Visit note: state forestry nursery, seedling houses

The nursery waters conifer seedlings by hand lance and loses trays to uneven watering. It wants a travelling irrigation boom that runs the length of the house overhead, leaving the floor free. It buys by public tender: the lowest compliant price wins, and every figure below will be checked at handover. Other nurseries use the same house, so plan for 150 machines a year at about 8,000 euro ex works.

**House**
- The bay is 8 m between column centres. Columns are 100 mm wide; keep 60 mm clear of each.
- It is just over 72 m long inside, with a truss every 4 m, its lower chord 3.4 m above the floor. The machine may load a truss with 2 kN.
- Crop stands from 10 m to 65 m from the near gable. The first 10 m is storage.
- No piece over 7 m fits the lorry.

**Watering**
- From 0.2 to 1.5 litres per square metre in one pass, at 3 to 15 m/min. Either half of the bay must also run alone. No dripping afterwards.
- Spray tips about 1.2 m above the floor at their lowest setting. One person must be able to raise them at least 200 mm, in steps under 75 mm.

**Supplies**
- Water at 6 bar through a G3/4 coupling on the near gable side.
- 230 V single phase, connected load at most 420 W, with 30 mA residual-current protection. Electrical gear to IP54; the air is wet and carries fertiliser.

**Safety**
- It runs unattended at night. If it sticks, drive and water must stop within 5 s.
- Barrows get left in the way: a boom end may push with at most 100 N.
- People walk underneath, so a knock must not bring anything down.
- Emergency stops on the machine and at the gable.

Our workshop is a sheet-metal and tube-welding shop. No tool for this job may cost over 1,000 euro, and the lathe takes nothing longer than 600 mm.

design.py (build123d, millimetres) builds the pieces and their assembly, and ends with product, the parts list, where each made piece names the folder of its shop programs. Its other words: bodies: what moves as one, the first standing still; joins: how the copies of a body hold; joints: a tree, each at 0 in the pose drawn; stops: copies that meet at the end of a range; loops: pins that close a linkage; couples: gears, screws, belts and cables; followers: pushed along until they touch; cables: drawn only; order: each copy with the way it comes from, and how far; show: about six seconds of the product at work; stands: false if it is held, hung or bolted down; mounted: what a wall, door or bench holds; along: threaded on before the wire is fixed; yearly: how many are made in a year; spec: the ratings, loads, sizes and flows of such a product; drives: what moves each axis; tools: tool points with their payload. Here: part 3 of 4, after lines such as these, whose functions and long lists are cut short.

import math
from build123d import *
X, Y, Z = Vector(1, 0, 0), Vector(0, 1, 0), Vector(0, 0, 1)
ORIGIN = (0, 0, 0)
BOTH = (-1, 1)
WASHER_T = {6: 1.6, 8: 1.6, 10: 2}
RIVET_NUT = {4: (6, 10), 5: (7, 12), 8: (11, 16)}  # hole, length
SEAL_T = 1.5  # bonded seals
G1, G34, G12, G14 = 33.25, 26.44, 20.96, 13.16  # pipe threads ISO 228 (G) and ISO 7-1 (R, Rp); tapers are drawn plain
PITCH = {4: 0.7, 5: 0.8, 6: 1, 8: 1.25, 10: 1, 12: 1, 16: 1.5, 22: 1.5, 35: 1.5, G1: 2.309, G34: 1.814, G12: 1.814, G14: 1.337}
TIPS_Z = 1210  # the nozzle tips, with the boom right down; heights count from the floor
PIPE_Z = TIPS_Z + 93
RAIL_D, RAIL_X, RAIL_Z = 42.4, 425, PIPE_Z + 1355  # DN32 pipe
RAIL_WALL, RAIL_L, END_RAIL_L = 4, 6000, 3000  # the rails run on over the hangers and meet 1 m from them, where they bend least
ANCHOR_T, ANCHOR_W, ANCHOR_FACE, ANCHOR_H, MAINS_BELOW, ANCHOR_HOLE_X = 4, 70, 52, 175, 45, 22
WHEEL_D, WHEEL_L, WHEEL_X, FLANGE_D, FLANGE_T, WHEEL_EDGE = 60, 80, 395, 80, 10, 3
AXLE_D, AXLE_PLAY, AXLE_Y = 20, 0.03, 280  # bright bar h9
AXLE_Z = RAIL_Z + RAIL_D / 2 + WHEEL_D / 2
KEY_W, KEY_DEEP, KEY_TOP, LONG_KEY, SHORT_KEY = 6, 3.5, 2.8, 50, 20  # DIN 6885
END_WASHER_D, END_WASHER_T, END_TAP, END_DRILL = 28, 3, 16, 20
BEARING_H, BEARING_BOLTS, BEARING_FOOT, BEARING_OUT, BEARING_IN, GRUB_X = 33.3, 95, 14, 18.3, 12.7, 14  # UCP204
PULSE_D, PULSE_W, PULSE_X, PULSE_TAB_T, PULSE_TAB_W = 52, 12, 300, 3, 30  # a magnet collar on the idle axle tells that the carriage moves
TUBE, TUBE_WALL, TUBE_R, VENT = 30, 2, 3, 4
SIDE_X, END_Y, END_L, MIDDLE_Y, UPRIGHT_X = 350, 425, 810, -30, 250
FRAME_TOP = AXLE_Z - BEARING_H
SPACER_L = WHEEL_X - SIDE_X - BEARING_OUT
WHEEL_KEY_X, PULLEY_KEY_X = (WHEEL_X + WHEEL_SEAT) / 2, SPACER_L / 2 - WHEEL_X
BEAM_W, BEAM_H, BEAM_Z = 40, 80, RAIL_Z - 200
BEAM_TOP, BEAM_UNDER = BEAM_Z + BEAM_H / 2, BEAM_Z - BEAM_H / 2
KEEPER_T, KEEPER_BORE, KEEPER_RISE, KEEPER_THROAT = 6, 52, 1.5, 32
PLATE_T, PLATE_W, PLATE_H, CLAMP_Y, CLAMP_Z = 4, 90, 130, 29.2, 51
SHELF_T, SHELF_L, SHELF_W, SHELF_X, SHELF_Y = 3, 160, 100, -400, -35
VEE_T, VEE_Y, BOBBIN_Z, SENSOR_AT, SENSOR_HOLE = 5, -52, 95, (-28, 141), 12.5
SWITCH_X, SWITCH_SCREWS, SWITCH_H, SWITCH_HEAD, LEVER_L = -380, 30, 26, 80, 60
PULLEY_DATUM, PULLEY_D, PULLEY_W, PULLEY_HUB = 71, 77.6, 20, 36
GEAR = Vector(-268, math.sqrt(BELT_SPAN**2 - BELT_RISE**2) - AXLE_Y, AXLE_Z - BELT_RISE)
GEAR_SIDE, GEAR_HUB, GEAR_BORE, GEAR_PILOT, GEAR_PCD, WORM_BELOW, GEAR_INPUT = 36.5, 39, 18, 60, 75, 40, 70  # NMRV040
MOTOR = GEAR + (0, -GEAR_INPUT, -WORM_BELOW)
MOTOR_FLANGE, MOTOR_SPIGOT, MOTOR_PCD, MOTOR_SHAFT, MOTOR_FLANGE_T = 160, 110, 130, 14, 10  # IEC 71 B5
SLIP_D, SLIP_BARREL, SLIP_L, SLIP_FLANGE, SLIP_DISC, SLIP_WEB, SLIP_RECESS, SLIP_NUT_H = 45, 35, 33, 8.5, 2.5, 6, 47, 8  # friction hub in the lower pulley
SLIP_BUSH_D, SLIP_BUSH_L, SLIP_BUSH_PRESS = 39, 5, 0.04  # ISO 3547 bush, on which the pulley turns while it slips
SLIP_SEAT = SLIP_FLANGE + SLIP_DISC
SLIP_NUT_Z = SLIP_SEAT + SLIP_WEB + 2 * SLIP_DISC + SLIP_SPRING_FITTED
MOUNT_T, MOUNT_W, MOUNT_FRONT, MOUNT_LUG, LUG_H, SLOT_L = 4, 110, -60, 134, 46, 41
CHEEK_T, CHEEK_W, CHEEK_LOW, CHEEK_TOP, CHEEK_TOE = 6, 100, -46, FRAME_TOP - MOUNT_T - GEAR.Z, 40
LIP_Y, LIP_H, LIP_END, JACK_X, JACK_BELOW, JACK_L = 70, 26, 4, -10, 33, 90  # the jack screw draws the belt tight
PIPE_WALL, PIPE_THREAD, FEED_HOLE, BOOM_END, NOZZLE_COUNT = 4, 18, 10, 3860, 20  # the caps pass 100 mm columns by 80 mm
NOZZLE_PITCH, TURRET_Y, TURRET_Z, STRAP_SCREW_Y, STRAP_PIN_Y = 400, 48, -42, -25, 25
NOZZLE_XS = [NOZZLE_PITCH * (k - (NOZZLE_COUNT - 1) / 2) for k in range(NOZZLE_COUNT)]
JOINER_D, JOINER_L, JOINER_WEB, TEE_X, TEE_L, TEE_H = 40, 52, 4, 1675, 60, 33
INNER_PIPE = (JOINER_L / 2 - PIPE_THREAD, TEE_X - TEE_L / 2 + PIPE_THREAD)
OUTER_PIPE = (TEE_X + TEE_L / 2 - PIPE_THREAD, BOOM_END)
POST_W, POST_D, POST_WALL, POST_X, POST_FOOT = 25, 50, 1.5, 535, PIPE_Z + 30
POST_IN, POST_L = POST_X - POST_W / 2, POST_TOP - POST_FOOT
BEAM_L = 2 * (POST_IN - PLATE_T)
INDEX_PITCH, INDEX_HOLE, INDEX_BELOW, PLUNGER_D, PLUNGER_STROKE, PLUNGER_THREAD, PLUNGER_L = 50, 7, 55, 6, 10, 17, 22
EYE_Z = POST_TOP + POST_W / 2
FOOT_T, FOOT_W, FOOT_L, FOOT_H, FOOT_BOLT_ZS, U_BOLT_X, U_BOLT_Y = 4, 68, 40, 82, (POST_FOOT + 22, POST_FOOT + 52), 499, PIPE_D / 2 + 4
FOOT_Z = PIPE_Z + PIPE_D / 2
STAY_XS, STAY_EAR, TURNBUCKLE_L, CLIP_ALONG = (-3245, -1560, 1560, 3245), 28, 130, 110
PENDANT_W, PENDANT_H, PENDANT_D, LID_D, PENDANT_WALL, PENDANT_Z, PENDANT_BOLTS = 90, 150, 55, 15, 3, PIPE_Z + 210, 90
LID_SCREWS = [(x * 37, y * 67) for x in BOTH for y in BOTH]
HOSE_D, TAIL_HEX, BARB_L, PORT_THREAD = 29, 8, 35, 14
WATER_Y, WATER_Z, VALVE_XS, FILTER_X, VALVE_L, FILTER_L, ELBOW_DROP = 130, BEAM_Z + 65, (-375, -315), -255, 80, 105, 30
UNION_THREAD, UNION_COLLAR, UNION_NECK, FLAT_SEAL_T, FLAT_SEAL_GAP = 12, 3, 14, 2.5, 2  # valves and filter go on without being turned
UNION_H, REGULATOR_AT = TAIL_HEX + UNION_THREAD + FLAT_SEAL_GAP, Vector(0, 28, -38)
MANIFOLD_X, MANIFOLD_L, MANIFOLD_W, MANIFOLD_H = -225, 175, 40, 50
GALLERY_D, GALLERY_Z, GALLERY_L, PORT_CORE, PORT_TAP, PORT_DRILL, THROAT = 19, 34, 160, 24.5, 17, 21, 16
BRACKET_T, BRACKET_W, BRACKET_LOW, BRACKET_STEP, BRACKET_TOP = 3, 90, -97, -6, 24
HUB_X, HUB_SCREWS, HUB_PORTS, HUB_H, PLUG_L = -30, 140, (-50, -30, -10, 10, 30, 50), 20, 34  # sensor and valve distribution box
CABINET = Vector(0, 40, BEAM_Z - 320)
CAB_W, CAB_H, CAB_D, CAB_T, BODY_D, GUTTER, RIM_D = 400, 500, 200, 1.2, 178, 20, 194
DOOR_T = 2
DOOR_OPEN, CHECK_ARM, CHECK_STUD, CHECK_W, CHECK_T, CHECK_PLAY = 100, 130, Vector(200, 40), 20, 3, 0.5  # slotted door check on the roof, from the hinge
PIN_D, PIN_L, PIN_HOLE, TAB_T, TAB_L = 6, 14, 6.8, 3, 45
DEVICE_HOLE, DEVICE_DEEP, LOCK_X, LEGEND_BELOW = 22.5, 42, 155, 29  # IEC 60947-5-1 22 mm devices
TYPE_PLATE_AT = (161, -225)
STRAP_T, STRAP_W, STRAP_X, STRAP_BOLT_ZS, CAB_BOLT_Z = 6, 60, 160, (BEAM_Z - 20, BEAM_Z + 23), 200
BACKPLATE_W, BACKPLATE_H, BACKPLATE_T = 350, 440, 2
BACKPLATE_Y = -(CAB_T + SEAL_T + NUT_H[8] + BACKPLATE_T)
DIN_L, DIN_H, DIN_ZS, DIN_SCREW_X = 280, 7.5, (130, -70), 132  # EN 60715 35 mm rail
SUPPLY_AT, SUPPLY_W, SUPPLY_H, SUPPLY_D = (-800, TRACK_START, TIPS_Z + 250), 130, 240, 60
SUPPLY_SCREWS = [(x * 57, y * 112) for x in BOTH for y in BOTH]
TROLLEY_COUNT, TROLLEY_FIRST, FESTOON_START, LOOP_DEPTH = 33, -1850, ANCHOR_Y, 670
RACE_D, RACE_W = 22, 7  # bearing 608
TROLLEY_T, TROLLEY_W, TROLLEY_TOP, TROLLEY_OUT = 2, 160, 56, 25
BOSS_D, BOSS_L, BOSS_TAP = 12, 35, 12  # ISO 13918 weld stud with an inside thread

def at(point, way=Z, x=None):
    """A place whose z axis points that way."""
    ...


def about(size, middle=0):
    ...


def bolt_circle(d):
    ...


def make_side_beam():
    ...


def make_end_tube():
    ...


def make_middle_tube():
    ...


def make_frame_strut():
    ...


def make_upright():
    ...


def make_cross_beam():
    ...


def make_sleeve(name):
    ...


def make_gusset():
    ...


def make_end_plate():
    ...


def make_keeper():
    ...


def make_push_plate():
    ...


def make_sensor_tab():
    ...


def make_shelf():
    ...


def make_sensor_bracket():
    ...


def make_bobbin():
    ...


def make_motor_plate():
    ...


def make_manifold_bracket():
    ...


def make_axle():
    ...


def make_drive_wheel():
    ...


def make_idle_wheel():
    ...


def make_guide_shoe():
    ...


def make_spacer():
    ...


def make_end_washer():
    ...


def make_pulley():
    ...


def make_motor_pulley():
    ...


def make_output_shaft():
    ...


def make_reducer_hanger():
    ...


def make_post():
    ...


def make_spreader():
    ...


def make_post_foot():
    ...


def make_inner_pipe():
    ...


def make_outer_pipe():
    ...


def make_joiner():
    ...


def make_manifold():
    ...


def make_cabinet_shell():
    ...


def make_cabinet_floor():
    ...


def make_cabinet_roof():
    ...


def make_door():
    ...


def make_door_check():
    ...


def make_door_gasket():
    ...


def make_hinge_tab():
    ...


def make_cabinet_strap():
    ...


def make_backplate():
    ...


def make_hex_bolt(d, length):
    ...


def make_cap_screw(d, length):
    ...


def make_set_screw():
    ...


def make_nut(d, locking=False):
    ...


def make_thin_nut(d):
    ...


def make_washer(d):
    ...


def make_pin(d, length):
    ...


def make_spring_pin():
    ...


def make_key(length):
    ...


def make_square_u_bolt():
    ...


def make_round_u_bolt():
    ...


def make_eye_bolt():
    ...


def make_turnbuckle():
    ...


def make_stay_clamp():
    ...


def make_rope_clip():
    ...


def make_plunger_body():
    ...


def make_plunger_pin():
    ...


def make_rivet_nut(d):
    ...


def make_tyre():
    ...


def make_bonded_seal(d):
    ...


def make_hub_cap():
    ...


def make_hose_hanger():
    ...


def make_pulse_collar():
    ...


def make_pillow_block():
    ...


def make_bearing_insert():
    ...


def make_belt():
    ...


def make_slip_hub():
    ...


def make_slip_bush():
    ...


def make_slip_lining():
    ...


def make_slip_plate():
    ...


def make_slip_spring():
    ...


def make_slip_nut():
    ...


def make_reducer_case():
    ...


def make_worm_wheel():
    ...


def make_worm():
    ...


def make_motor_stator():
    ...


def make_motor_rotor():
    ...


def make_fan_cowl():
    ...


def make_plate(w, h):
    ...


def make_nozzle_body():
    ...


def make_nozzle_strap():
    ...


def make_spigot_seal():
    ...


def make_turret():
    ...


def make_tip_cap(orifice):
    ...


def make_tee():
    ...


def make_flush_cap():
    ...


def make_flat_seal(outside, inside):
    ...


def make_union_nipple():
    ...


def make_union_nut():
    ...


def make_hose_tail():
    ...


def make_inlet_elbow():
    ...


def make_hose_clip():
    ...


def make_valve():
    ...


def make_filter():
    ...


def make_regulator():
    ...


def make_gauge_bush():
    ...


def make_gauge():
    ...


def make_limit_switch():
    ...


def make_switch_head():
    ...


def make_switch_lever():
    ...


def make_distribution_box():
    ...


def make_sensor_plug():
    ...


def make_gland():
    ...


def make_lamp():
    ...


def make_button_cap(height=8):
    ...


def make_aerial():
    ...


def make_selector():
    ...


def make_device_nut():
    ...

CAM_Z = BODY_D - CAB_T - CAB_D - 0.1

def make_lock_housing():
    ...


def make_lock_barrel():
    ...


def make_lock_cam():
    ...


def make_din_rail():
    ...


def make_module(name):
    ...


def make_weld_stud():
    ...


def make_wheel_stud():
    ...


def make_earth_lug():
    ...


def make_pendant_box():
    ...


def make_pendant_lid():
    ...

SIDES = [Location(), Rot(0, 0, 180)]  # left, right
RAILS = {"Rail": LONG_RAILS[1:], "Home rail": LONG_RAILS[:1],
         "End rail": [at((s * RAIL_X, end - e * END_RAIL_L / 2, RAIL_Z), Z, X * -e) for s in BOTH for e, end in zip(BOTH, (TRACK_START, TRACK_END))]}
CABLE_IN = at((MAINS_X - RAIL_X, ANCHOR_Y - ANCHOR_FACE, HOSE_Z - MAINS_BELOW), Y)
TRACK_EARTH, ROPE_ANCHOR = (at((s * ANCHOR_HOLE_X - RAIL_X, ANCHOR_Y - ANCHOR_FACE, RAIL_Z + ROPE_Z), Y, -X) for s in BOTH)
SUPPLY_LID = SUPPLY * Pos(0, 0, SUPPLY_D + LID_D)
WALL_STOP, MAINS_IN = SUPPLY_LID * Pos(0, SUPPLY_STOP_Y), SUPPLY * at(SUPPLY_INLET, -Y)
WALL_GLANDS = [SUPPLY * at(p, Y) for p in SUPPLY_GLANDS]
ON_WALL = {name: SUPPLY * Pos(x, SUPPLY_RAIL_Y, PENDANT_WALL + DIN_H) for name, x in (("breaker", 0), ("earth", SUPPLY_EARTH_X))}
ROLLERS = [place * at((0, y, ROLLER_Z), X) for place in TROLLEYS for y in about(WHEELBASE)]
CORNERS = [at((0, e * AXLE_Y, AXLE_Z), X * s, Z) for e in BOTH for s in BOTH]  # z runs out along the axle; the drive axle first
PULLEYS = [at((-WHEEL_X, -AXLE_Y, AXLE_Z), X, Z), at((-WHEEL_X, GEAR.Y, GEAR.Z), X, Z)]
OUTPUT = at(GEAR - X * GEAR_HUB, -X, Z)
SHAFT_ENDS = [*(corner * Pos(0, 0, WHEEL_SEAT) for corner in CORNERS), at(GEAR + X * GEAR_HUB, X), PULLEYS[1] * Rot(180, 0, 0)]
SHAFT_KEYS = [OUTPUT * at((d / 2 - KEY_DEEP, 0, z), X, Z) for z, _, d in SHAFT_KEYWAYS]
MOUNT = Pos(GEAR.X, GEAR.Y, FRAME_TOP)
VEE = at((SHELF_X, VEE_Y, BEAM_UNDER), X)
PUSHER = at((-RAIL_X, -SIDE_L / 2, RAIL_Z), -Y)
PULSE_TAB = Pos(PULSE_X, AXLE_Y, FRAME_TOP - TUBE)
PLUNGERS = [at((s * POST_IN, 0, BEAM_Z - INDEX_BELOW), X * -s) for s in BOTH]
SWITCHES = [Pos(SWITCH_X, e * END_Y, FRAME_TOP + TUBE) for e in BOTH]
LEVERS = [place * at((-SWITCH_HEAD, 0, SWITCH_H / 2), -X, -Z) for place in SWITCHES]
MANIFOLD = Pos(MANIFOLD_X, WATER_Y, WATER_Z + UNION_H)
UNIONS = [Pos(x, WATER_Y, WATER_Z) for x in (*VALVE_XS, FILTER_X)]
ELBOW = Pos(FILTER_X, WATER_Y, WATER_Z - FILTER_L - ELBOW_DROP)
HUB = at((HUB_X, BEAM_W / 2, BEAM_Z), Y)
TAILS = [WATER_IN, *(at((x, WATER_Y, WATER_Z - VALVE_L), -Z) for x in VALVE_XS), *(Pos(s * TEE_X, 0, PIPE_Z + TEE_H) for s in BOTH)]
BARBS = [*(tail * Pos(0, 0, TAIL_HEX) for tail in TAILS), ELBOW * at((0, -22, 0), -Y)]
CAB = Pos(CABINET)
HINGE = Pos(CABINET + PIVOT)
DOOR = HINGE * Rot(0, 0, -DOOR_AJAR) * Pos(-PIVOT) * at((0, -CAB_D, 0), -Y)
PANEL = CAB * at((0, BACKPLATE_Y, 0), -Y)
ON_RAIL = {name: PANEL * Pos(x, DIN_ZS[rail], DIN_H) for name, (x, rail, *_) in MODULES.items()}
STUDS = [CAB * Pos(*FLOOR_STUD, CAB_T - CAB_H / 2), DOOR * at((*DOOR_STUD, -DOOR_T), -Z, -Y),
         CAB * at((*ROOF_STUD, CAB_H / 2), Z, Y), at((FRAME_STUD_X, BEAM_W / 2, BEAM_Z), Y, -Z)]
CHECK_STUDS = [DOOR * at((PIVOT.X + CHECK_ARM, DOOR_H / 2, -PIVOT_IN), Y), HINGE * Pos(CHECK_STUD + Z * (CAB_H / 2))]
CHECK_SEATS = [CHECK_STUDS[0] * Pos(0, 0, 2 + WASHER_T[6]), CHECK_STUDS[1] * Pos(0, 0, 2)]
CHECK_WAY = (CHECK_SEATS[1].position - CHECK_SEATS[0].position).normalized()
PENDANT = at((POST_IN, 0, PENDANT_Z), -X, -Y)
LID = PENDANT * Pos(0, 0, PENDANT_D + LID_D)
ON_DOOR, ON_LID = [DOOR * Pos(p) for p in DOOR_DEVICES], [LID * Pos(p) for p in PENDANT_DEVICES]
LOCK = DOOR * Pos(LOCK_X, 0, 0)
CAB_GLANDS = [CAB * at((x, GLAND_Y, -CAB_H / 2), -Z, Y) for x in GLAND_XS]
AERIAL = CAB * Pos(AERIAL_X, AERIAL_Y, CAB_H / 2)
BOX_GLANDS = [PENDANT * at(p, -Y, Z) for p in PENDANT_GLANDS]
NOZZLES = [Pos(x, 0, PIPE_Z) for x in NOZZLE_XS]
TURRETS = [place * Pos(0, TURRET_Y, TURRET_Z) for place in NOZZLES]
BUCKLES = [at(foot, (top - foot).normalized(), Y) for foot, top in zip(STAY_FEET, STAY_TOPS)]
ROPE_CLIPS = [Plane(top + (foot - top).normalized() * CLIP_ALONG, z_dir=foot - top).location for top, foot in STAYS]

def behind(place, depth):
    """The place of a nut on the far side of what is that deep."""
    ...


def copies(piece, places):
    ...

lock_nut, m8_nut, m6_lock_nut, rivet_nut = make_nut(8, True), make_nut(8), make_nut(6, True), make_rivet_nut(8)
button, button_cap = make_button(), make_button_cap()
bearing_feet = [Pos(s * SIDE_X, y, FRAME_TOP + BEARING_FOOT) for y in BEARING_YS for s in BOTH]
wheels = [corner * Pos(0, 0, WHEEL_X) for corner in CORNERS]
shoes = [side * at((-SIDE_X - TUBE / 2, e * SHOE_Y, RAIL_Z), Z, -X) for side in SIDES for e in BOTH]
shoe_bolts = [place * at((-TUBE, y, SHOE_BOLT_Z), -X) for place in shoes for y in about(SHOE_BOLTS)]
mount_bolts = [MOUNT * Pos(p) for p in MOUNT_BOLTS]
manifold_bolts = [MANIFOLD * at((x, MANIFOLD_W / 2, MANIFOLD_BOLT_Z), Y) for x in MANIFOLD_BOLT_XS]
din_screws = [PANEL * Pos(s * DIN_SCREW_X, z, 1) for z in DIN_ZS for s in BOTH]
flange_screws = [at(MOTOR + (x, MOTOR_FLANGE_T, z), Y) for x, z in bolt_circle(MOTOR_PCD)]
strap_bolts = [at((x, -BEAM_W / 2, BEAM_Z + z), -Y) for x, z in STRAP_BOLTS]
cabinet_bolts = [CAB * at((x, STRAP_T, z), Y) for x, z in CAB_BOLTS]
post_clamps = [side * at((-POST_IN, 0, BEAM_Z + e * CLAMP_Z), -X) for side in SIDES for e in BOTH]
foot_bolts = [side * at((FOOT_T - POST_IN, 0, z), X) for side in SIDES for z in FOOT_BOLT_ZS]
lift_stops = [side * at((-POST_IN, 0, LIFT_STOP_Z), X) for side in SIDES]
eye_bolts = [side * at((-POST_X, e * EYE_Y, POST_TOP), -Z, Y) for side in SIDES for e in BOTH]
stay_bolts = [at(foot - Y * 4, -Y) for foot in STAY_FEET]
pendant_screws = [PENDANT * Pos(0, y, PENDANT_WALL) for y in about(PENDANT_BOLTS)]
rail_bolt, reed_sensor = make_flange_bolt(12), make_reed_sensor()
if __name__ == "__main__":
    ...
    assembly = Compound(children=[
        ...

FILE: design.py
        *copies(make_sleeve("trolley"), [behind(place, RACE_W / 2) for place in ROLLERS]),  # Trolley sleeve
        *copies(make_wheel_stud(), [place * Pos(0, 0, RACE_W / 2) for place in ROLLERS]),  # Wheel stud
        *copies(make_hex_bolt(8, 40), [behind(place, TROLLEY_OUT + TROLLEY_T) for place in ROLLERS]),  # Trolley bolt

        Pos(0, 0, BEAM_Z) * make_cross_beam(),  # Cross beam-1
        *copies(make_end_plate(), [side * at((-BEAM_L / 2, 0, BEAM_Z), -X) for side in SIDES]),  # End plate
        *copies(make_frame_strut(), [Pos(s * SIDE_X, 0, BEAM_TOP) for s in BOTH]),  # Frame strut
        *copies(make_upright(), [Pos(s * UPRIGHT_X, 0, BEAM_TOP) for s in BOTH]),  # Upright
        *copies(make_side_beam(), [side * Pos(-SIDE_X, 0, FRAME_TOP - TUBE / 2) for side in SIDES]),  # Side beam
        Pos(0, MIDDLE_Y, FRAME_TOP + TUBE / 2) * make_middle_tube(),  # Middle tube-1
        *copies(make_end_tube(), [Pos(0, e * END_Y, FRAME_TOP + TUBE / 2) for e in BOTH]),  # End tube
        *copies(make_gusset(), [side * at((-SIDE_X - TUBE / 2, 0, BEAM_TOP), -X, -Y) for side in SIDES]),  # Gusset
        MOUNT * make_motor_plate(),  # Motor plate-1
        Pos(SHELF_X, SHELF_Y, BEAM_UNDER - SHELF_T) * make_shelf(),  # Shelf-1
        VEE * make_sensor_bracket(),  # Sensor bracket-1
        MANIFOLD * make_manifold_bracket(),  # Manifold bracket-1
        *copies(make_keeper(), [at((s * RAIL_X, e * (END_Y - (TUBE + KEEPER_T) / 2), RAIL_Z), Z, X * s) for e in BOTH for s in BOTH]),  # Keeper
        PUSHER * make_push_plate(),  # Push plate-1
        PULSE_TAB * make_sensor_tab(),  # Sensor tab-1

        *copies(make_axle(), [Pos(0, e * AXLE_Y, AXLE_Z) for e in BOTH]),  # Axle
        *copies(make_pillow_block(), [Pos(s * SIDE_X, e * AXLE_Y, AXLE_Z) for e in BOTH for s in BOTH]),  # Pillow block
        *copies(make_bearing_insert(), [corner * Pos(0, 0, SIDE_X) for corner in CORNERS]),  # Bearing insert
        *copies(make_set_screw(), [corner * at(((AXLE_D - AXLE_PLAY) / 2 + 6, 0, SIDE_X + GRUB_X), X) for corner in CORNERS]),  # Set screw
        *copies(make_sleeve("block"), [behind(place, BEARING_FOOT) for place in bearing_feet]),  # Block sleeve
        *copies(make_washer(10), bearing_feet),  # Block washer
        *copies(make_hex_bolt(10, 60), [place * Pos(0, 0, WASHER_T[10]) for place in bearing_feet]),  # Block bolt
        *copies(make_nut(10, True), [behind(place, BEARING_FOOT + TUBE) for place in bearing_feet]),  # Block nut
        *copies(make_guide_shoe(), shoes),  # Guide shoe
        *copies(make_sleeve("shoe"), [behind(place, TUBE_WALL) for place in shoe_bolts]),  # Shoe sleeve
        *copies(make_hex_bolt(6, 50), shoe_bolts),  # Shoe bolt
        *copies(make_spacer(), [corner * Pos(0, 0, WHEEL_X - SPACER_L) for corner in CORNERS[1:]]),  # Spacer
        *copies(make_drive_wheel(), wheels[:2]),  # Drive wheel
        *copies(make_tyre(), wheels[:2]),  # Tyre
        *copies(make_idle_wheel(), wheels[2:]),  # Idle wheel
        *copies(make_hub_cap(), [corner * at((0, 0, WHEEL_X + WHEEL_L), -Z) for corner in CORNERS]),  # Hub cap
        *copies(make_key(LONG_KEY), [*(corner * at((AXLE_D / 2 - KEY_DEEP, 0, WHEEL_KEY_X), X, Z) for corner in CORNERS), SHAFT_KEYS[0]]),  # Long key
        *copies(make_key(SHORT_KEY), [Pos(PULLEY_KEY_X, -AXLE_Y, AXLE_Z + AXLE_D / 2 - KEY_DEEP), SHAFT_KEYS[1]]),  # Short key
        *copies(make_end_washer(), SHAFT_ENDS),  # End washer
        *copies(make_hex_bolt(6, 16), [place * Pos(0, 0, END_WASHER_T) for place in SHAFT_ENDS]),  # End screw
        PULLEYS[0] * make_pulley(),  # Pulley-1
        PULLEYS[1] * make_motor_pulley(),  # Motor pulley-1
        PULLEYS[1] * Pos(0, 0, SLIP_SEAT + (SLIP_WEB - SLIP_BUSH_L) / 2) * make_slip_bush(),  # Slip bush-1
        PULLEYS[1] * make_slip_hub(),  # Slip hub-1
        *copies(make_slip_lining(), [PULLEYS[1] * Pos(0, 0, z) for z in (SLIP_FLANGE, SLIP_SEAT + SLIP_WEB)]),  # Slip lining
        PULLEYS[1] * Pos(0, 0, SLIP_SEAT + SLIP_WEB + SLIP_DISC) * make_slip_plate(),  # Slip plate-1
        PULLEYS[1] * Pos(0, 0, SLIP_NUT_Z) * make_slip_spring(),  # Slip spring-1
        PULLEYS[1] * Pos(0, 0, SLIP_NUT_Z) * make_slip_nut(),  # Slip nut-1
        at(PULLEYS[1].position + X * (PULLEY_W / 2), X, PULLEYS[0].position - PULLEYS[1].position) * make_belt(),  # Belt-1
        OUTPUT * make_output_shaft(),  # Output shaft-1
        Pos(GEAR) * make_reducer_case(),  # Reducer case-1
        at(GEAR, X, Z) * make_worm_wheel(),  # Worm wheel-1
        Pos(MOTOR) * make_worm(),  # Worm-1
        Pos(MOTOR) * make_motor_stator(),  # Motor stator-1
        Pos(MOTOR) * make_motor_rotor(),  # Motor rotor-1
        Pos(MOTOR) * make_fan_cowl(),  # Fan cowl-1
        at(MOTOR + (-63, -95, 0), -X) * make_plate(74, 40),  # Rating plate-1
        *copies(make_hex_bolt(8, 30), flange_screws),  # Flange screw
        *copies(lock_nut, [behind(place, 2 * MOTOR_FLANGE_T) for place in flange_screws]),  # Flange nut
        Pos(GEAR) * make_reducer_hanger(),  # Reducer hanger-1
        *copies(make_cap_screw(6, 16), [at(GEAR + (-GEAR_SIDE - CHEEK_T, y, z), -X) for y, z in bolt_circle(GEAR_PCD)]),  # Reducer screw
        *copies(make_washer(8), mount_bolts),  # Mount washer
        *copies(make_hex_bolt(8, 25), [place * Pos(0, 0, WASHER_T[8]) for place in mount_bolts]),  # Mount bolt
        *copies(lock_nut, [behind(place, MOUNT_T + CHEEK_T) for place in mount_bolts]),  # Mount nut
        MOUNT * at((JACK_X, MOUNT_LUG, -JACK_BELOW), Y) * make_hex_bolt(6, JACK_L),  # Jack screw-1
        MOUNT * at((JACK_X, LIP_Y - CHEEK_T, -JACK_BELOW), -Y) * m6_lock_nut,  # Jack nut-1

        *copies(make_limit_switch(), SWITCHES),  # Limit switch
        *copies(make_switch_head(), LEVERS),  # Switch head
        *copies(make_switch_lever(), LEVERS),  # Switch lever
        *copies(make_rivet_nut(4), [place * Pos(x, 0, 0) for place in SWITCHES for x in about(SWITCH_SCREWS)]),  # Switch nut
        *copies(make_cap_screw(4, 40), [place * Pos(x, 0, SWITCH_H) for place in SWITCHES for x in about(SWITCH_SCREWS)]),  # Switch screw
        VEE * at((0, BOBBIN_Z, 0), -Z) * make_bobbin(),  # Cable bobbin-1
        VEE * Pos(0, BOBBIN_Z, VEE_T) * make_hex_bolt(8, 25),  # Bobbin bolt-1
        VEE * at(SENSOR_AT, -Z) * reed_sensor,  # Marker sensor-1
        PULSE_TAB * reed_sensor,  # Stall sensor-1
        at((PULSE_X, AXLE_Y, AXLE_Z), X, Z) * make_pulse_collar(),  # Pulse collar-1
        *copies(make_thin_nut(12), [VEE * at(SENSOR_AT, -Z), VEE * Pos(*SENSOR_AT, VEE_T), behind(PULSE_TAB, PULSE_TAB_T), PULSE_TAB]),  # Sensor nut
        HUB * make_distribution_box(),  # Distribution box-1
        *copies(make_rivet_nut(4), [HUB * Pos(x, 0, 0) for x in about(HUB_SCREWS)]),  # Box nut
        *copies(make_cap_screw(4, 30), [HUB * Pos(x, 0, HUB_H) for x in about(HUB_SCREWS)]),  # Box screw
        *copies(make_sensor_plug(), [HUB * Pos(x, 0, HUB_H) for x in HUB_PORTS]),  # Cable plug

        MANIFOLD * make_manifold(),  # Manifold-1
        *copies(make_washer(6), manifold_bolts),  # Manifold washer
        *copies(make_hex_bolt(6, 55), [place * Pos(0, 0, WASHER_T[6]) for place in manifold_bolts]),  # Manifold bolt
        *copies(m6_lock_nut, [behind(place, MANIFOLD_W + BRACKET_T) for place in manifold_bolts]),  # Manifold nut
        at((FILTER_X, 0, BEAM_UNDER), -Z) * rivet_nut,  # Hose hanger nut-1
        Pos(FILTER_X, 0, BEAM_UNDER) * make_hose_hanger(),  # Hose hanger-1
        *copies(make_union_nipple(), [place * Pos(0, 0, UNION_H) for place in UNIONS]),  # Union nipple
        *copies(make_flat_seal(30, 17), [*UNIONS, *(at((s * BOOM_END, 0, PIPE_Z), X * s) for s in BOTH)]),  # Flat seal
        *copies(make_valve(), UNIONS[:2]),  # Solenoid valve
        *copies(make_union_nut(), UNIONS[:2]),  # Valve union nut
        UNIONS[2] * make_filter(),  # Filter-1
        UNIONS[2] * make_union_nut(),  # Filter union nut-1
        UNIONS[2] * at(REGULATOR_AT, Y) * make_regulator(),  # Pressure regulator-1
        ELBOW * make_inlet_elbow(),  # Inlet elbow-1
        MANIFOLD * at((0, 0, GALLERY_Z), X) * make_gauge_bush(),  # Gauge bush-1
        MANIFOLD * at((6, 0, GALLERY_Z), X) * make_gauge(),  # Pressure gauge-1
        *copies(make_hose_tail(), TAILS),  # Hose tail
        *copies(make_hose_clip(), [place * Pos(0, 0, 12) * Rot(0, 0, 180) for place in BARBS]),  # Hose clip

        CAB * make_cabinet_shell(),  # Cabinet shell-1
        CAB * Pos(0, 0, -CAB_H / 2) * make_cabinet_floor(),  # Cabinet floor-1
        CAB * Pos(0, 0, CAB_H / 2) * Rot(0, 180, 0) * make_cabinet_roof(),  # Cabinet roof-1
        *copies(make_hinge_tab(), [HINGE * Pos(0, 0, z) for z in (-CAB_H / 2 - TAB_T, CAB_H / 2)]),  # Hinge tab
        *copies(make_spring_pin(), [HINGE * at(Z * (e * (CAB_H / 2 + TAB_T)), Z * -e) for e in BOTH]),  # Hinge pin
        HINGE * Pos(0, 0, -CAB_H / 2) * make_washer(6),  # Hinge washer-1
        DOOR * make_door(),  # Door-1
        behind(DOOR, DOOR_T) * make_door_gasket(),  # Door gasket-1
        *copies(make_weld_stud(), CHECK_STUDS),  # Check stud
        CHECK_STUDS[0] * Pos(0, 0, 2) * make_washer(6),  # Check washer-1
        at(CHECK_SEATS[0].position, Z, CHECK_WAY) * make_door_check(),  # Door check-1
        *copies(m6_lock_nut, [place * Pos(0, 0, CHECK_T + CHECK_PLAY) for place in CHECK_SEATS]),  # Check nut
        LOCK * make_lock_housing(),  # Lock housing-1
        LOCK * make_lock_barrel(),  # Lock barrel-1
        LOCK * make_lock_cam(),  # Lock cam-1
        behind(LOCK, 4 - CAM_Z) * make_cap_screw(4, 8),  # Cam screw-1
        *copies(make_cabinet_strap(), [CAB * Pos(s * STRAP_X, 0, 0) for s in BOTH]),  # Cabinet strap
        *copies(make_sleeve("strap"), [behind(place, TUBE_WALL) for place in strap_bolts]),  # Strap sleeve
        *copies(make_hex_bolt(8, 80), strap_bolts),  # Strap bolt
        *copies(lock_nut, [behind(place, BEAM_W / 2 + CABINET.Y + STRAP_T) for place in strap_bolts]),  # Strap nut
        *copies(make_hex_bolt(8, 30), cabinet_bolts),  # Cabinet bolt
        *copies(make_bonded_seal(8), [behind(place, STRAP_T + CAB_T) for place in cabinet_bolts]),  # Cabinet seal
        *copies(m8_nut, [behind(place, STRAP_T + CAB_T + SEAL_T) for place in cabinet_bolts]),  # Cabinet nut
        PANEL * make_backplate(),  # Backplate-1
        *copies(lock_nut, [behind(place, STRAP_T - BACKPLATE_Y) for place in cabinet_bolts]),  # Backplate nut
        *copies(make_din_rail(), [PANEL * Pos(0, z, 0) for z in DIN_ZS]),  # DIN rail
        *copies(make_cap_screw(4, 10), din_screws),  # DIN rail screw

        *copies(make_nut(4, True), [behind(place, 1 + BACKPLATE_T) for place in din_screws]),  # DIN rail nut
        ON_RAIL["breaker"] * make_module("breaker"),  # Breaker-1
        ON_RAIL["contactor"] * make_module("contactor"),  # Contactor-1
        ON_RAIL["supply"] * make_module("supply"),  # Power supply-1
        ON_RAIL["logic"] * make_module("logic"),  # Logic module-1
        ON_RAIL["radio"] * make_module("radio"),  # Radio receiver-1
        AERIAL * make_aerial(),  # Aerial-1
        behind(AERIAL, CAB_T) * make_thin_nut(16),  # Aerial nut-1
        *copies(make_module("earth"), [ON_RAIL["earth"], ON_WALL["earth"]]),  # Earth terminal
        ON_RAIL["mains"] * make_module("mains"),  # Mains terminal-1
        ON_RAIL["terminals"] * make_module("terminals"),  # Terminal strip-1
        *copies(make_module("left relay"), [ON_RAIL["left relay"], ON_RAIL["right relay"]]),  # Valve relay
        ON_RAIL["converter"] * make_module("converter"),  # Frequency converter-1
        *copies(make_weld_stud(), STUDS),  # Earth stud
        *copies(make_earth_lug(), [*(place * Pos(0, 0, 2) for place in STUDS), behind(TRACK_EARTH, ANCHOR_T)]),  # Earth lug
        *copies(m6_lock_nut, [*(place * Pos(0, 0, 3) for place in STUDS), behind(TRACK_EARTH, ANCHOR_T + 1)]),  # Earth nut
        *copies(make_gland(), [*CAB_GLANDS, *BOX_GLANDS, *WALL_GLANDS, CABLE_IN]),  # Gland
        *copies(make_thin_nut(16), [*(behind(place, CAB_T) for place in CAB_GLANDS), *(behind(place, PENDANT_WALL) for place in BOX_GLANDS + WALL_GLANDS), behind(CABLE_IN, ANCHOR_T)]),  # Gland nut
        ON_DOOR[0] * make_lamp(),  # Power lamp-1
        *copies(button, [ON_DOOR[1], ON_LID[1], ON_LID[3]]),  # Run button
        *copies(button_cap, [ON_DOOR[1], ON_LID[1], ON_LID[3]]),  # Run button cap
        *copies(button, ON_DOOR[2:]),  # Valve button
        *copies(button_cap, ON_DOOR[2:]),  # Valve button cap
        ON_LID[0] * button,  # Stop button-1
        ON_LID[0] * make_button_cap(14),  # Stop button cap-1
        ON_LID[2] * make_selector(),  # Speed knob-1
        *copies(make_device_nut(), [*(behind(place, DOOR_T) for place in (*ON_DOOR, LOCK)), *(behind(place, PENDANT_WALL) for place in (*ON_LID, MAINS_IN, WALL_STOP))]),  # Device nut
        *copies(make_plate(31, 15), [place * Pos(0, -LEGEND_BELOW, 0) for place in ON_DOOR + ON_LID]),  # Legend plate
        DOOR * Pos(TYPE_PLATE_AT) * make_plate(62, 30),  # Type plate-1

        *copies(make_plunger_body(), PLUNGERS),  # Plunger body
        *copies(make_plunger_pin(), PLUNGERS),  # Plunger pin
        *copies(make_thin_nut(10), [place * Pos(0, 0, PLATE_T) for place in PLUNGERS]),  # Plunger nut
        *copies(make_square_u_bolt(), post_clamps),  # Post U-bolt
        *copies(lock_nut, [behind(place * Pos(e * CLAMP_Y, 0, 0), PLATE_T) for place in post_clamps for e in BOTH]),  # Post nut
        *copies(make_post(), [side * Pos(-POST_X, 0, POST_FOOT) for side in SIDES]),  # Post
        *copies(make_spreader(), [Pos(s * POST_X, 0, EYE_Z) for s in BOTH]),  # Spreader
        *copies(make_cap_screw(8, 16), lift_stops),  # Height stop screw
        *copies(rivet_nut, lift_stops),  # Height stop nut
        *copies(make_post_foot(), [side * Pos(-POST_IN, 0, FOOT_Z) for side in SIDES]),  # Post foot
        *copies(make_sleeve("foot"), [behind(place, FOOT_T) for place in foot_bolts]),  # Foot sleeve
        *copies(make_hex_bolt(8, 40), foot_bolts),  # Foot bolt
        *copies(lock_nut, [behind(place, FOOT_T + POST_W) for place in foot_bolts]),  # Foot nut
        *copies(make_round_u_bolt(), [Pos(s * U_BOLT_X, 0, PIPE_Z) for s in BOTH]),  # Pipe U-bolt
        *copies(lock_nut, [Pos(s * U_BOLT_X, e * U_BOLT_Y, FOOT_Z + FOOT_T) for s in BOTH for e in BOTH]),  # Pipe nut
        at((0, 0, PIPE_Z), X) * make_joiner(),  # Joiner-1
        *copies(make_inner_pipe(), [at((s * INNER_PIPE[0], 0, PIPE_Z), Z, X * s) for s in BOTH]),  # Inner pipe
        *copies(make_tee(), [Pos(s * TEE_X, 0, PIPE_Z) for s in BOTH]),  # Feed tee
        *copies(make_outer_pipe(), [at((s * OUTER_PIPE[0], 0, PIPE_Z), Z, X * s) for s in BOTH]),  # Outer pipe
        *copies(make_flush_cap(), [at((s * (BOOM_END - PIPE_THREAD), 0, PIPE_Z), X * s) for s in BOTH]),  # Flush cap
        *copies(make_nozzle_body(), NOZZLES),  # Nozzle body
        *copies(make_spigot_seal(), NOZZLES),  # Spigot seal
        *copies(make_nozzle_strap(), NOZZLES),  # Nozzle strap
        *copies(make_pin(3, 24), [place * at((-12, STRAP_PIN_Y, 0), X) for place in NOZZLES]),  # Strap pin
        *copies(make_cap_screw(5, 30), [place * Pos(0, STRAP_SCREW_Y, 17) for place in NOZZLES]),  # Strap screw
        *copies(make_turret(), TURRETS),  # Turret
        *copies(make_tip_cap(1.0), TURRETS),  # Fine tip
        *copies(make_tip_cap(1.4), [place * Rot(0, 120, 0) for place in TURRETS]),  # Medium tip
        *copies(make_tip_cap(1.7), [place * Rot(0, 240, 0) for place in TURRETS]),  # Coarse tip
        *copies(make_sleeve("eye"), [behind(place, 0) for place in eye_bolts]),  # Eye sleeve
        *copies(make_eye_bolt(), eye_bolts),  # Eye bolt
        *copies(m6_lock_nut, [behind(place, POST_W) for place in eye_bolts]),  # Eye nut
        *copies(make_stay_clamp(), [Pos(x, 0, PIPE_Z) for x in STAY_XS]),  # Stay clamp
        *copies(make_turnbuckle(), BUCKLES),  # Turnbuckle
        *copies(make_hex_bolt(6, 20), stay_bolts),  # Stay bolt
        *copies(m6_lock_nut, [behind(place, 8) for place in stay_bolts]),  # Stay nut
        *copies(make_rope_clip(), ROPE_CLIPS),  # Rope clip
        PENDANT * make_pendant_box(),  # Pendant box-1
        *copies(make_bonded_seal(5), pendant_screws),  # Pendant seal
        *copies(make_cap_screw(5, 20), [place * Pos(0, 0, SEAL_T) for place in pendant_screws]),  # Pendant screw
        *copies(make_rivet_nut(5), [place * Pos(0, 0, -PENDANT_WALL) for place in pendant_screws]),  # Pendant nut
        BOX_GLANDS[1] * Pos(0, 0, 8) * make_pin(10, 20),  # Gland plug-1
        LID * make_pendant_lid(),  # Pendant lid-1
        *copies(make_cap_screw(4, 20), [lid * Pos(x, y, -4) for lid, screws in ((LID, LID_SCREWS), (SUPPLY_LID, SUPPLY_SCREWS)) for x, y in screws]),  # Lid screw
    ])


# The product

def each(name, last, first=1):
    return [f"{name}-{k}" for k in range(first, last + 1)]


def nth(k, *names):
    return [f"{name}-{k}" for name in names]


def rail_at(x, y):
    return next(f"{kind}-{k}" for kind, places in RAILS.items() for k, place in enumerate(places, 1) if place.position.X * x > 0 and abs(place.position.Y - y) < RAIL_L / 2)


def thread(male, d, start, way, length):
    return {"male": male, "d": d, "pitch": PITCH[d], "from": Vector(start), "to": Vector(start) + way * length}


def made(material, finish, *names, **more):
    return {name: {"folder": name.lower().replace(" ", "_"), "material": material, "finish": finish, **more} for name in names}


def standard(size, *names):
    return {name: {"bought": size, "material": "stainless steel 304", "finish": "stainless steel"} for name in names}


def bought(what, material, finish, grams, *threads):
    return {"bought": what, "material": material, "finish": finish, "grams": grams, **({"threads": threads} if threads else {})}


def pipe_threads(start, end):
    return [thread(True, G1, ORIGIN, X, PIPE_THREAD), thread(True, G1, X * (end - start), -X, PIPE_THREAD)]


def put(names, way=None, travel=60):
    return {"put": [names] if isinstance(names, str) else names, **({"from": way, "travel": travel} if way else {})}


def pair(name, way=X, travel=60, first=1):
    """The left copy from the left, the right one from the right."""
    return [put(f"{name}-{first}", -way, travel), put(f"{name}-{first + 1}", way, travel)]


def group(name, steps, way, travel):
    return [{"group": name, "steps": steps}, put("@" + name, way, travel)]


def spot(place, *point):
    return (place * Pos(*point)).position


def facing(place):
    return Plane(place).z_dir


def cable_point(p):
    """A vector stands as it is; the height of a plain point counts from the nozzle tips."""
    return p if isinstance(p, Vector) else Vector(p) + Z * TIPS_Z


def run(d, *stretches, finish="black rubber"):
    """A cable through stretches (body, point, point, ...); a point may come with its direction, as [point, direction]."""
    marks = [(body, cable_point(p[0]), Vector(p[1])) if isinstance(p, list) else (body, cable_point(p), None) for body, *points in stretches for p in points]
    legs = [(b[1] - a[1]).normalized() for a, b in zip(marks, marks[1:])]
    ways = [a + b for a, b in zip(legs[:1] + legs, legs + legs[-1:])]
    return {"d": d, "finish": finish, "through": [[body, point, (given or way).normalized()] for (body, point, given), way in zip(marks, ways)]}


def leaves(place, z=0):
    return [spot(place, 0, 0, z), facing(place)]


def enters(place, z=0):
    return [spot(place, 0, 0, z), -facing(place)]


STAINLESS, GALVANISED, PALE, MOTOR_GREEN = "stainless steel 304", "zinc steel", "#b9bfa6 paint", "#a3ab86 paint"
BEARING_UNIT = "pillow block ball bearing UCP204, sealed"
MOTOR_UNIT = "induction motor IEC 71 B5, 3 x 230 V 250 W 1400 rpm, IP55"
REDUCER_UNIT = "worm gearbox reducer NMRV040 15:1, 71 B5 input"
SWITCH_UNIT = "roller lever limit switch 24 V 2 A, IP65, spring return"
NOZZLE_UNIT = "triple turret nozzle body for DN25 pipe, with detent and 0.7 bar diaphragm check valve"
LOCK_UNIT = "quarter-turn cam lock with detent, M22"
VALVE_UNIT = "solenoid valve, union G1 to Rp3/4, normally closed, closing softly in 2 s, 24 V 8 W, 10 bar, EPDM"
FILTER_UNIT = "screen filter 150 mesh with pressure regulator 1.5 to 6 bar, R3/4 to union G1, 16 bar, EPDM"
PLUNGER_UNIT = f"long-stroke spring index plunger M10x1, pin {PLUNGER_D}, stroke {PLUNGER_STROKE}, with rest position"
SUPPLY_LID_UNIT = "wall box lid with gasket, one 22 mm hole and a clear lockable flap"
M22 = thread(True, 22, ORIGIN, -Z, 14)
MALE_PORT, UNION_NUT = thread(True, G34, ORIGIN, Z, PORT_THREAD), thread(False, G1, ORIGIN, Z, UNION_THREAD)
BUTTONS = {"Run button": ("green push button 22 mm 24 V 2 A", "#1f7a4d"), "Valve button": ("amber push button 22 mm 24 V 2 A", "#c98a2e"),
           "Stop button": ("latching red emergency stop button 22 mm 24 V 2 A, normally closed", "#b0202a"),
           "Wall stop": ("latching emergency stop button 22 mm, mushroom head 40 mm, two opening contacts 230 V 10 A", "#b0202a")}

pieces = {
    **made("mild steel S235", GALVANISED, "Rail", "Home rail", "End rail", "Splice", "Saddle", "Hanger strut", "Drop bar", "End stop", "Home stop", "Trolley stop",
           "Trip dog", "Dog packer", "Supply bracket", "Barrier leg", "Barrier cross", "Barrier rail", "Barrier tie"),
    **made("structural steel S355", GALVANISED, "Hook"),
    **made(STAINLESS, "stainless steel", "Cross beam", "End plate", "Frame strut", "Upright", "Side beam", "Middle tube", "End tube", "Gusset", "Motor plate", "Shelf",
           "Sensor bracket", "Manifold bracket", "Axle", "Output shaft", "Motor pulley", "End washer", "Cabinet strap", "Door check", "Post", "Spreader", "Post foot",
           "Block sleeve", "Shoe sleeve", "Strap sleeve", "Foot sleeve", "Eye sleeve", "Trolley cradle", "Trolley cheek", "Trolley sleeve",
           "Hose saddle", "Keeper", "Push plate", "Sensor tab"),
    **made(STAINLESS, "stainless steel", "Joiner", threads=[thread(False, G1, Z * (s * JOINER_L / 2), Z * -s, PIPE_THREAD + 2) for s in BOTH]),
    **made("PA6", "#e9e6d8 plastic", "Drive wheel", "Idle wheel", "Guide shoe", "Trolley wheel", "Cable bobbin"),
    **made("aluminium 6061-T6", "aluminium", "Pulley", "Spacer"),
    **made("aluminium 6063-T6", "aluminium", "Inner pipe", threads=pipe_threads(*INNER_PIPE)),
    **made("aluminium 6063-T6", "aluminium", "Outer pipe", threads=pipe_threads(*OUTER_PIPE)),
    **made("mild steel S235", "#24282a paint", "Reducer hanger"),
    **made("acetal (POM)", "black plastic", "Manifold"),
    **made("steel DC01", PALE, "Cabinet shell", "Cabinet floor", "Cabinet roof", "Hinge tab", "Door"),
    **made("galvanised steel DX51D", GALVANISED, "Backplate"),
    **made("foam", "black rubber", "Door gasket"),

    **standard("ISO4017 M10x60", "Block bolt"), **standard("ISO7040 M10", "Block nut"), **standard("ISO7089 M10", "Block washer"),
    **{name: bought(f"serrated flange bolt DIN 6921 M8x{length}", STAINLESS, "stainless steel", grams, thread(True, 8, ORIGIN, -Z, length))
       for name, length, grams in (("Rail bolt", 12, 14), ("Splice bolt", 12, 14), ("Dog bolt", 16, 15))},
    **standard("ISO4017 M8x25", "Mount bolt", "Bobbin bolt"), **standard("ISO4017 M8x30", "Cabinet bolt", "Flange screw"),
    **standard("ISO4017 M8x35", "Hanger bolt"), **standard("ISO4017 M8x40", "Foot bolt", "Trolley bolt"), **standard("ISO4017 M8x80", "Strap bolt"),
    **standard("ISO4017 M8x65", "Stop bolt"), **standard("ISO4762 M8x16", "Height stop screw"), **standard("ISO4035 M10x1", "Plunger nut"),
    **standard("ISO7040 M8", "Hanger nut", "Stop nut", "Buffer nut", "Flange nut", "Mount nut", "Strap nut", "Backplate nut", "Post nut", "Foot nut", "Pipe nut"),
    **standard("ISO4032 M8", "Cabinet nut"), **standard("ISO7089 M8", "Mount washer"),
    **standard("ISO4017 M6x16", "End screw", "Earth bolt"), **standard("ISO4017 M6x20", "Stay bolt"), **standard("ISO4017 M6x90", "Jack screw"), **standard("ISO4017 M6x55", "Manifold bolt"),
    **standard("ISO4017 M6x50", "Shoe bolt"), **standard("ISO4762 M6x16", "Reducer screw"), **standard("ISO4026 M6x6", "Set screw"),
    **standard("ISO7089 M6", "Manifold washer"), **standard("ISO7040 M6", "Jack nut", "Earth nut", "Manifold nut", "Check nut", "Eye nut", "Stay nut"),
    **standard("ISO4762 M5x30", "Strap screw"), **standard("ISO4762 M5x20", "Pendant screw"),
    **standard("ISO4762 M4x10", "DIN rail screw"), **standard("ISO4762 M4x20", "Lid screw"), **standard("ISO4762 M4x30", "Box screw"), **standard("ISO4762 M4x40", "Switch screw"),
    **standard("ISO4762 M4x8", "Cam screw"), **standard("ISO10511 M4", "DIN rail nut"), **standard("ISO2338 3x24", "Strap pin"), **standard("ISO4035 M12x1", "Sensor nut"), **standard("ISO4035 M16x1.5", "Gland nut", "Aerial nut"),
    "Hinge washer": {"bought": "NYLON M6"}, "Check washer": {"bought": "NYLON M6"},
    "Hinge pin": bought("slotted spring pin ISO 8752 6 x 14", "stainless spring steel 301", "stainless steel", 2),
    "Gland": {"bought": "GLAND M16", "finish": "light grey plastic"},
    "Long key": bought("parallel key DIN 6885 A 6x6x50", STAINLESS, "stainless steel", 14),
    "Short key": bought("parallel key DIN 6885 A 6x6x20", STAINLESS, "stainless steel", 5),
    "Post U-bolt": bought("square U-bolt M8 for 50 x 25 tube", STAINLESS, "stainless steel", 60, *(thread(True, 8, (s * CLAMP_Y, 0, -20), Z, 28) for s in BOTH)),
    "Pipe U-bolt": bought("U-bolt M8 for DN25 pipe", STAINLESS, "stainless steel", 54, *(thread(True, 8, (0, s * U_BOLT_Y, 35), -Z, 28) for s in BOTH)),
    "Eye bolt": bought("collar eye bolt M6x40", STAINLESS, "stainless steel", 24, thread(True, 6, ORIGIN, -Z, 40)),
    "Turnbuckle": bought("turnbuckle M5, eye and eye", STAINLESS, "stainless steel", 55),
    "Stay clamp": bought("pipe clip with ears, DN25", STAINLESS, "stainless steel", 29),
    "Rope clip": bought("wire rope clip DIN 741, 3 mm", STAINLESS, "stainless steel", 14),
    "Buffer": bought("rubber buffer 30 x 40, 70 N/mm, with steel stud M8x20", "rubber NR", "black rubber", 50, thread(True, 8, ORIGIN, -Z, 20)),
    "Trolley buffer": bought("push-in rubber buffer 20 x 20 for 2 mm sheet", "rubber EPDM", "black rubber", 7),
    "Wheel stud": bought("weld stud ISO 13918 with inside thread M8, 12 x 35", STAINLESS, "stainless steel", 26, thread(False, 8, ORIGIN, Z, BOSS_TAP)),
    "Plunger body": bought(PLUNGER_UNIT, STAINLESS, "stainless steel", 11, thread(True, 10, ORIGIN, Z, PLUNGER_THREAD)),
    "Plunger pin": bought(PLUNGER_UNIT, STAINLESS, "stainless steel", 24),
    **{name: bought(f"blind rivet nut M{d}, knurled, flush head", STAINLESS, "stainless steel", grams, thread(False, d, Z * -RIVET_NUT[d][1], Z, 1.2 * d))
       for d, grams, names in ((8, 5, ("Height stop nut", "Hose hanger nut")), (5, 1.6, ("Pendant nut",)), (4, 1.2, ("Switch nut", "Box nut"))) for name in names},
    "Cabinet seal": bought("self-centring bonded seal M8, EPDM lip", STAINLESS, "stainless steel", 1),
    "Pendant seal": bought("self-centring bonded seal M5, EPDM lip", STAINLESS, "stainless steel", 0.7),
    "Gland plug": bought("blanking plug for an M16 gland", "PA6", "light grey plastic", 2),
    "Hub cap": {**bought("ribbed cover plug for a 32 mm bore", "LDPE", "#e9e6d8 plastic", 2), "flexible": True},
    "Tyre": bought("rubber sleeve 60 x 52 x 62, NBR 90 Shore A, white", "rubber NBR", "#e9e6d8 plastic", 55),
    "Hose hanger": bought("rubber-lined pipe clip 26 to 30, stud M8", STAINLESS, "stainless steel", 70, thread(True, 8, ORIGIN, Z, 16)),
    "Trolley bearing inner": {"bought": "BEARING 608"}, "Trolley bearing outer": {"bought": "BEARING 608"},  # sealed, stainless
    "Marker magnet": bought("encased ferrite marker magnet for DN32 pipe", "ABS", "black plastic", 180),
    "Pulse collar": bought("slit clamp collar with eight magnets, for a 20 mm shaft", "PA6-GF30", "black plastic", 40),

    "Pillow block": bought(BEARING_UNIT, "cast iron", "#39463c paint", 540),
    "Bearing insert": bought(BEARING_UNIT, "bearing steel 100Cr6", "blackened steel", 110, thread(False, 6, (14.8, 0, GRUB_X), -X, 4.8)),
    "Belt": bought("cogged V-belt ISO 4184 AX630", "rubber CR", "black rubber", 65),
    "Slip hub": bought("hub of a friction torque limiter, size 45, 2 to 10 N m, bore 20 with keyway", STAINLESS, "stainless steel", 190, thread(True, SLIP_BARREL, Z * SLIP_L, -Z, 12)),
    "Slip bush": bought("slide bush for a torque limiter, ISO 3547 35 x 39 x 5, PTFE-lined bronze", "phosphor bronze", "bronze", 10),
    "Slip lining": bought("friction lining 45 x 35 x 2.5", "phenolic laminate", "dark grey plastic", 2),
    "Slip plate": bought("pressure plate with tab for a torque limiter, size 45", STAINLESS, "stainless steel", 12),
    "Slip spring": {**bought("disc spring 45 x 35.5 x 0.8, 1.6 high, 350 N at 1.2", "stainless spring steel 301", "stainless steel", 4), "flexible": True},
    "Slip nut": bought("self-locking setting nut M35x1.5 for a torque limiter", STAINLESS, "stainless steel", 31, thread(False, SLIP_BARREL, ORIGIN, Z, SLIP_NUT_H)),
    "Reducer case": bought(REDUCER_UNIT, "aluminium A380", "#59625a paint", 1350, *(thread(False, 6, (-GEAR_SIDE, y, z), X, 14) for y, z in bolt_circle(GEAR_PCD))),
    "Worm wheel": bought(REDUCER_UNIT, "phosphor bronze", "bronze", 680),
    "Worm": bought(REDUCER_UNIT, "hardened shaft steel", "steel", 270),
    "Motor stator": bought(MOTOR_UNIT, "aluminium A380", MOTOR_GREEN, 3700),
    "Motor rotor": bought(MOTOR_UNIT, "steel C45", "blackened steel", 1600),
    "Fan cowl": bought(MOTOR_UNIT, "steel DC01", MOTOR_GREEN, 250),
    "Rating plate": bought(MOTOR_UNIT, "aluminium 1050-H14", "dark grey paint", 5),

    "Solenoid valve": bought(VALVE_UNIT, "PA6-GF30", "black plastic", 380, thread(False, G34, Z * -VALVE_L, Z, PORT_THREAD + 2)),
    "Valve union nut": bought(VALVE_UNIT, "PA6-GF30", "black plastic", 14, UNION_NUT),
    "Filter": bought(FILTER_UNIT, "PA6-GF30", "black plastic", 290, thread(True, G34, Z * -FILTER_L, -Z, PORT_THREAD), thread(False, 35, REGULATOR_AT, -Y, 9)),
    "Pressure regulator": bought(FILTER_UNIT, "PA6-GF30", "black plastic", 110, thread(True, 35, ORIGIN, -Z, 8)),
    "Filter union nut": bought(FILTER_UNIT, "PA6-GF30", "black plastic", 14, UNION_NUT),
    "Union nipple": bought("hexagon nipple R3/4 x G1, flat-faced", STAINLESS, "stainless steel", 160, MALE_PORT, thread(True, G1, Z * -TAIL_HEX, -Z, UNION_THREAD)),
    "Flat seal": bought("flat gasket for G1, 30 x 17 x 2.5, EPDM", "rubber EPDM", "black rubber", 1.4),
    "Coupling seal": bought("flat gasket for G3/4, 24 x 15 x 2.5, EPDM", "rubber EPDM", "black rubber", 0.8),
    "Inlet elbow": bought("elbow hose tail Rp3/4 x 19", STAINLESS, "stainless steel", 150, thread(False, G34, Z * ELBOW_DROP, -Z, PORT_THREAD + 2)),
    "Gauge bush": bought("reducing bush R1/2 x Rp1/4", "brass CW617N", "brass", 40, thread(True, G12, ORIGIN, -Z, PORT_THREAD), thread(False, G14, Z * 6, -Z, 6 + PORT_THREAD)),
    "Pressure gauge": bought("pressure gauge 50 mm, 0 to 10 bar, glycerine-filled, R1/4", STAINLESS, "stainless steel", 110, thread(True, G14, ORIGIN, -Z, 11)),
    "Hose tail": bought("hose tail R3/4 x 19", STAINLESS, "stainless steel", 85, thread(True, G34, ORIGIN, -Z, PORT_THREAD)),
    "Hose clip": bought("worm-drive hose clip DIN 3017, 20 to 32", STAINLESS, "stainless steel", 18),
    "Water coupling": bought("quick coupling DN25, G3/4", "brass CW617N", "brass", 180, thread(False, G34, ORIGIN, Z, PORT_THREAD + 2)),
    "Feed tee": bought("reducing tee Rp1 x Rp3/4 x Rp1", STAINLESS, "stainless steel", 220, thread(False, G34, Z * TEE_H, -Z, PORT_THREAD + 1),
                       *(thread(False, G1, X * (s * TEE_L / 2), X * -s, PIPE_THREAD + 3) for s in BOTH)),
    "Flush cap": bought("threaded cap G1 with gasket seat", "PP", "black plastic", 18, thread(False, G1, ORIGIN, Z, PIPE_THREAD + FLAT_SEAL_GAP)),
    "Nozzle body": bought(NOZZLE_UNIT, "PA6-GF30", "black plastic", 75, thread(False, 5, (0, STRAP_SCREW_Y, -1), -Z, 11)),
    "Turret": bought(NOZZLE_UNIT, "PA6-GF30", "black plastic", 32),
    "Nozzle strap": bought("hinged clamp strap for a nozzle body, DN25", "PA6-GF30", "black plastic", 12),
    "Spigot seal": bought("saddle seal for a 10 mm spigot, EPDM", "rubber EPDM", "black rubber", 0.4),
    "Fine tip": bought("quick cap with fan tip and EPDM gasket, 110 degrees, 0.79 L/min at 3 bar", "acetal (POM)", "#d9a520 plastic", 7),
    "Medium tip": bought("quick cap with fan tip and EPDM gasket, 110 degrees, 1.58 L/min at 3 bar", "acetal (POM)", "#9c1f2b plastic", 7),
    "Coarse tip": bought("quick cap with fan tip and EPDM gasket, 110 degrees, 2.37 L/min at 3 bar", "acetal (POM)", "#1d7048 plastic", 7),

    "Limit switch": bought(SWITCH_UNIT, "zinc", "#b5ab92 paint", 110),
    "Switch head": bought(SWITCH_UNIT, "zinc", "black paint", 50),
    "Switch lever": bought(SWITCH_UNIT, STAINLESS, "blackened steel", 25),
    **{name: bought("magnetic reed sensor M12, 24 V 10 mA, IP67", "PBT-GF30", "#1d3d2c plastic", 25, thread(True, 12, Z * -16, Z, 50)) for name in ("Marker sensor", "Stall sensor")},
    "Distribution box": bought("M12 distribution box, 6 ports wired 1:1, 24 V 4 A, IP67", "PBT-GF30", "dark grey plastic", 140, *(thread(False, 12, (x, 0, HUB_H), -Z, 10) for x in HUB_PORTS)),
    "Cable plug": bought("keyed M12 cable plug, 24 V 4 A, IP67", "PA6", "black plastic", 12, thread(True, 12, ORIGIN, -Z, 8)),
    "Mains inlet": bought("panel connector with cord grip, 3 poles, 230 V 16 A, IP68", "PA6 V0", "#2456a6 plastic", 60, M22),
    "Supply breaker": bought("two-pole residual-current circuit breaker and main switch, 230 V B10 30 mA type F", "PC V0", "light grey plastic", 210),
    "Supply box": bought("wall box 240 x 130 x 60 with 35 mm rail, IP65", "PC V0", "light grey plastic", 330, *(thread(False, 4, (x, y, SUPPLY_D), -Z, 14) for x, y in SUPPLY_SCREWS)),
    "Supply lid": bought(SUPPLY_LID_UNIT, "PC V0", "#e3bd1c plastic", 140),
    "Breaker flap": bought(SUPPLY_LID_UNIT, "PC", "clear", 20),
    "Breaker": bought("two-pole circuit breaker and switch, 230 V C10", "PC V0", "light grey plastic", 210),
    "Contactor": bought("contactor 230 V 9 A with two auxiliary contacts, coil 24 V 3 W", "PA6 V0", "dark grey plastic", 330),
    "Power supply": bought("DIN rail power supply 230 V to 24 V 60 W", "PC V0", "dark grey plastic", 190),
    "Logic module": bought("programmable logic module 24 V 3 W, 16 inputs, 8 outputs", "PC V0", "grey plastic", 220),
    "Radio receiver": bought("radio remote receiver 433 MHz with aerial socket, 24 V 1 W, sold with its hand transmitter", "PC V0", "light grey plastic", 90),
    "Aerial": bought("stub aerial 433 MHz with sealed M16 foot and coaxial lead, IP67", "TPU", "black plastic", 25, thread(True, 16, ORIGIN, -Z, 12)),
    "Mains terminal": bought("covered terminal block, 2 ways, 230 V, 2.5 mm2, with partition", "PA6 V0", "#c9712e plastic", 25),
    "Earth terminal": bought("earth terminal block 4 mm2", "PA6 V0", "#8fb52c plastic", 30),
    "Terminal strip": bought("two-tier terminal strip for 24 V, 28 ways, 1.5 mm2, with 2 A fuse", "PA6 V0", "grey plastic", 160),
    "Valve relay": bought("relay with socket and diode, coil 24 V, contact 8 A", "PA6 V0", "#2f62ad plastic", 60),
    "Frequency converter": bought("frequency converter 230 V 400 W, output 3 x 2.5 A", "PC-ABS V0", "#33373b plastic", 850),
    "DIN rail": bought("DIN rail EN 60715 35 x 7.5, 280 long", "galvanised steel DX51D", GALVANISED, 100),
    **{name: bought("weld stud M6x12", STAINLESS, "stainless steel", 4, thread(True, 6, Z * 2, Z, 12)) for name in ("Earth stud", "Check stud")},
    "Earth lug": bought("earth ring terminal M6, 1.5 mm2", "copper", "tin", 2),
    "Power lamp": bought("red LED pilot lamp 22 mm 24 V 0.5 W", "PC", "#f0203a plastic", 20, M22),
    **{name: bought(what, "zinc", "chrome", 45, M22) for name, (what, _) in BUTTONS.items()},
    **{name + " cap": bought(what, "PC", colour + " plastic", 3) for name, (what, colour) in BUTTONS.items()},
    "Speed knob": bought("potentiometer 10 k with knob, 22 mm, 10 V", "PA6", "black plastic", 35, M22),
    "Device nut": bought("panel nut M22x1.5", "PA6-GF30", "black plastic", 2, thread(False, 22, ORIGIN, Z, 5)),
    "Legend plate": bought("self-adhesive legend plate 31 x 15", "ABS", "black plastic", 0.4),
    "Type plate": bought("self-adhesive type plate 62 x 30", "aluminium 1050-H14", "aluminium", 4),
    "Lock housing": bought(LOCK_UNIT, "zinc", "black paint", 40, M22),
    "Lock barrel": bought(LOCK_UNIT, "zinc", "black paint", 20, thread(False, 4, Z * (CAM_Z - 2.8), Z, 9.8)),
    "Lock cam": bought("lock cam 37 mm with square socket", "mild steel S235", GALVANISED, 17),
    "Pendant box": bought("button box 150 x 90 x 55, IP65", "ABS", "#c3c8b2 plastic", 135, *(thread(False, 4, (x, y, PENDANT_D), -Z, 14) for x, y in LID_SCREWS)),
    "Pendant lid": bought("button box lid with gasket, four 22 mm holes", "ABS", "#c3c8b2 plastic", 58),
}

NOZZLE_NUMBERS, TROLLEY_NUMBERS = range(1, NOZZLE_COUNT + 1), range(1, TROLLEY_COUNT + 1)
ROLLER_NUMBERS = range(1, len(ROLLERS) + 1)
PIPE_OF = {k: f"{'Inner' if abs(x) < TEE_X else 'Outer'} pipe-{1 if x < 0 else 2}" for k, x in enumerate(NOZZLE_XS, 1)}
TIPS = {"Fine tip": 0, "Medium tip": 120, "Coarse tip": 240}
UPPER_MODULES = nth(1, "Breaker", "Contactor", "Power supply", "Logic module", "Radio receiver")
LOWER_MODULES = [*nth(1, "Earth terminal", "Mains terminal", "Terminal strip", "Frequency converter"), *each("Valve relay", 2)]
WALL_MODULES = ["Supply breaker-1", "Earth terminal-2"]
WHEELS = each("Drive wheel", 2) + each("Idle wheel", 2)
WHEEL_SET = ("Bearing insert", "Set screw", "Hub cap", "Long key", "End washer", "End screw")
SLIP_STACK = ["Slip hub-1", "Slip lining-1", "Motor pulley-1", "Slip lining-2", "Slip plate-1", "Slip spring-1", "Slip nut-1"]
FILTER_SET = nth(1, "Filter", "Pressure regulator", "Filter union nut")

bodies = {
    "track": each("Rail", len(RAILS["Rail"])),
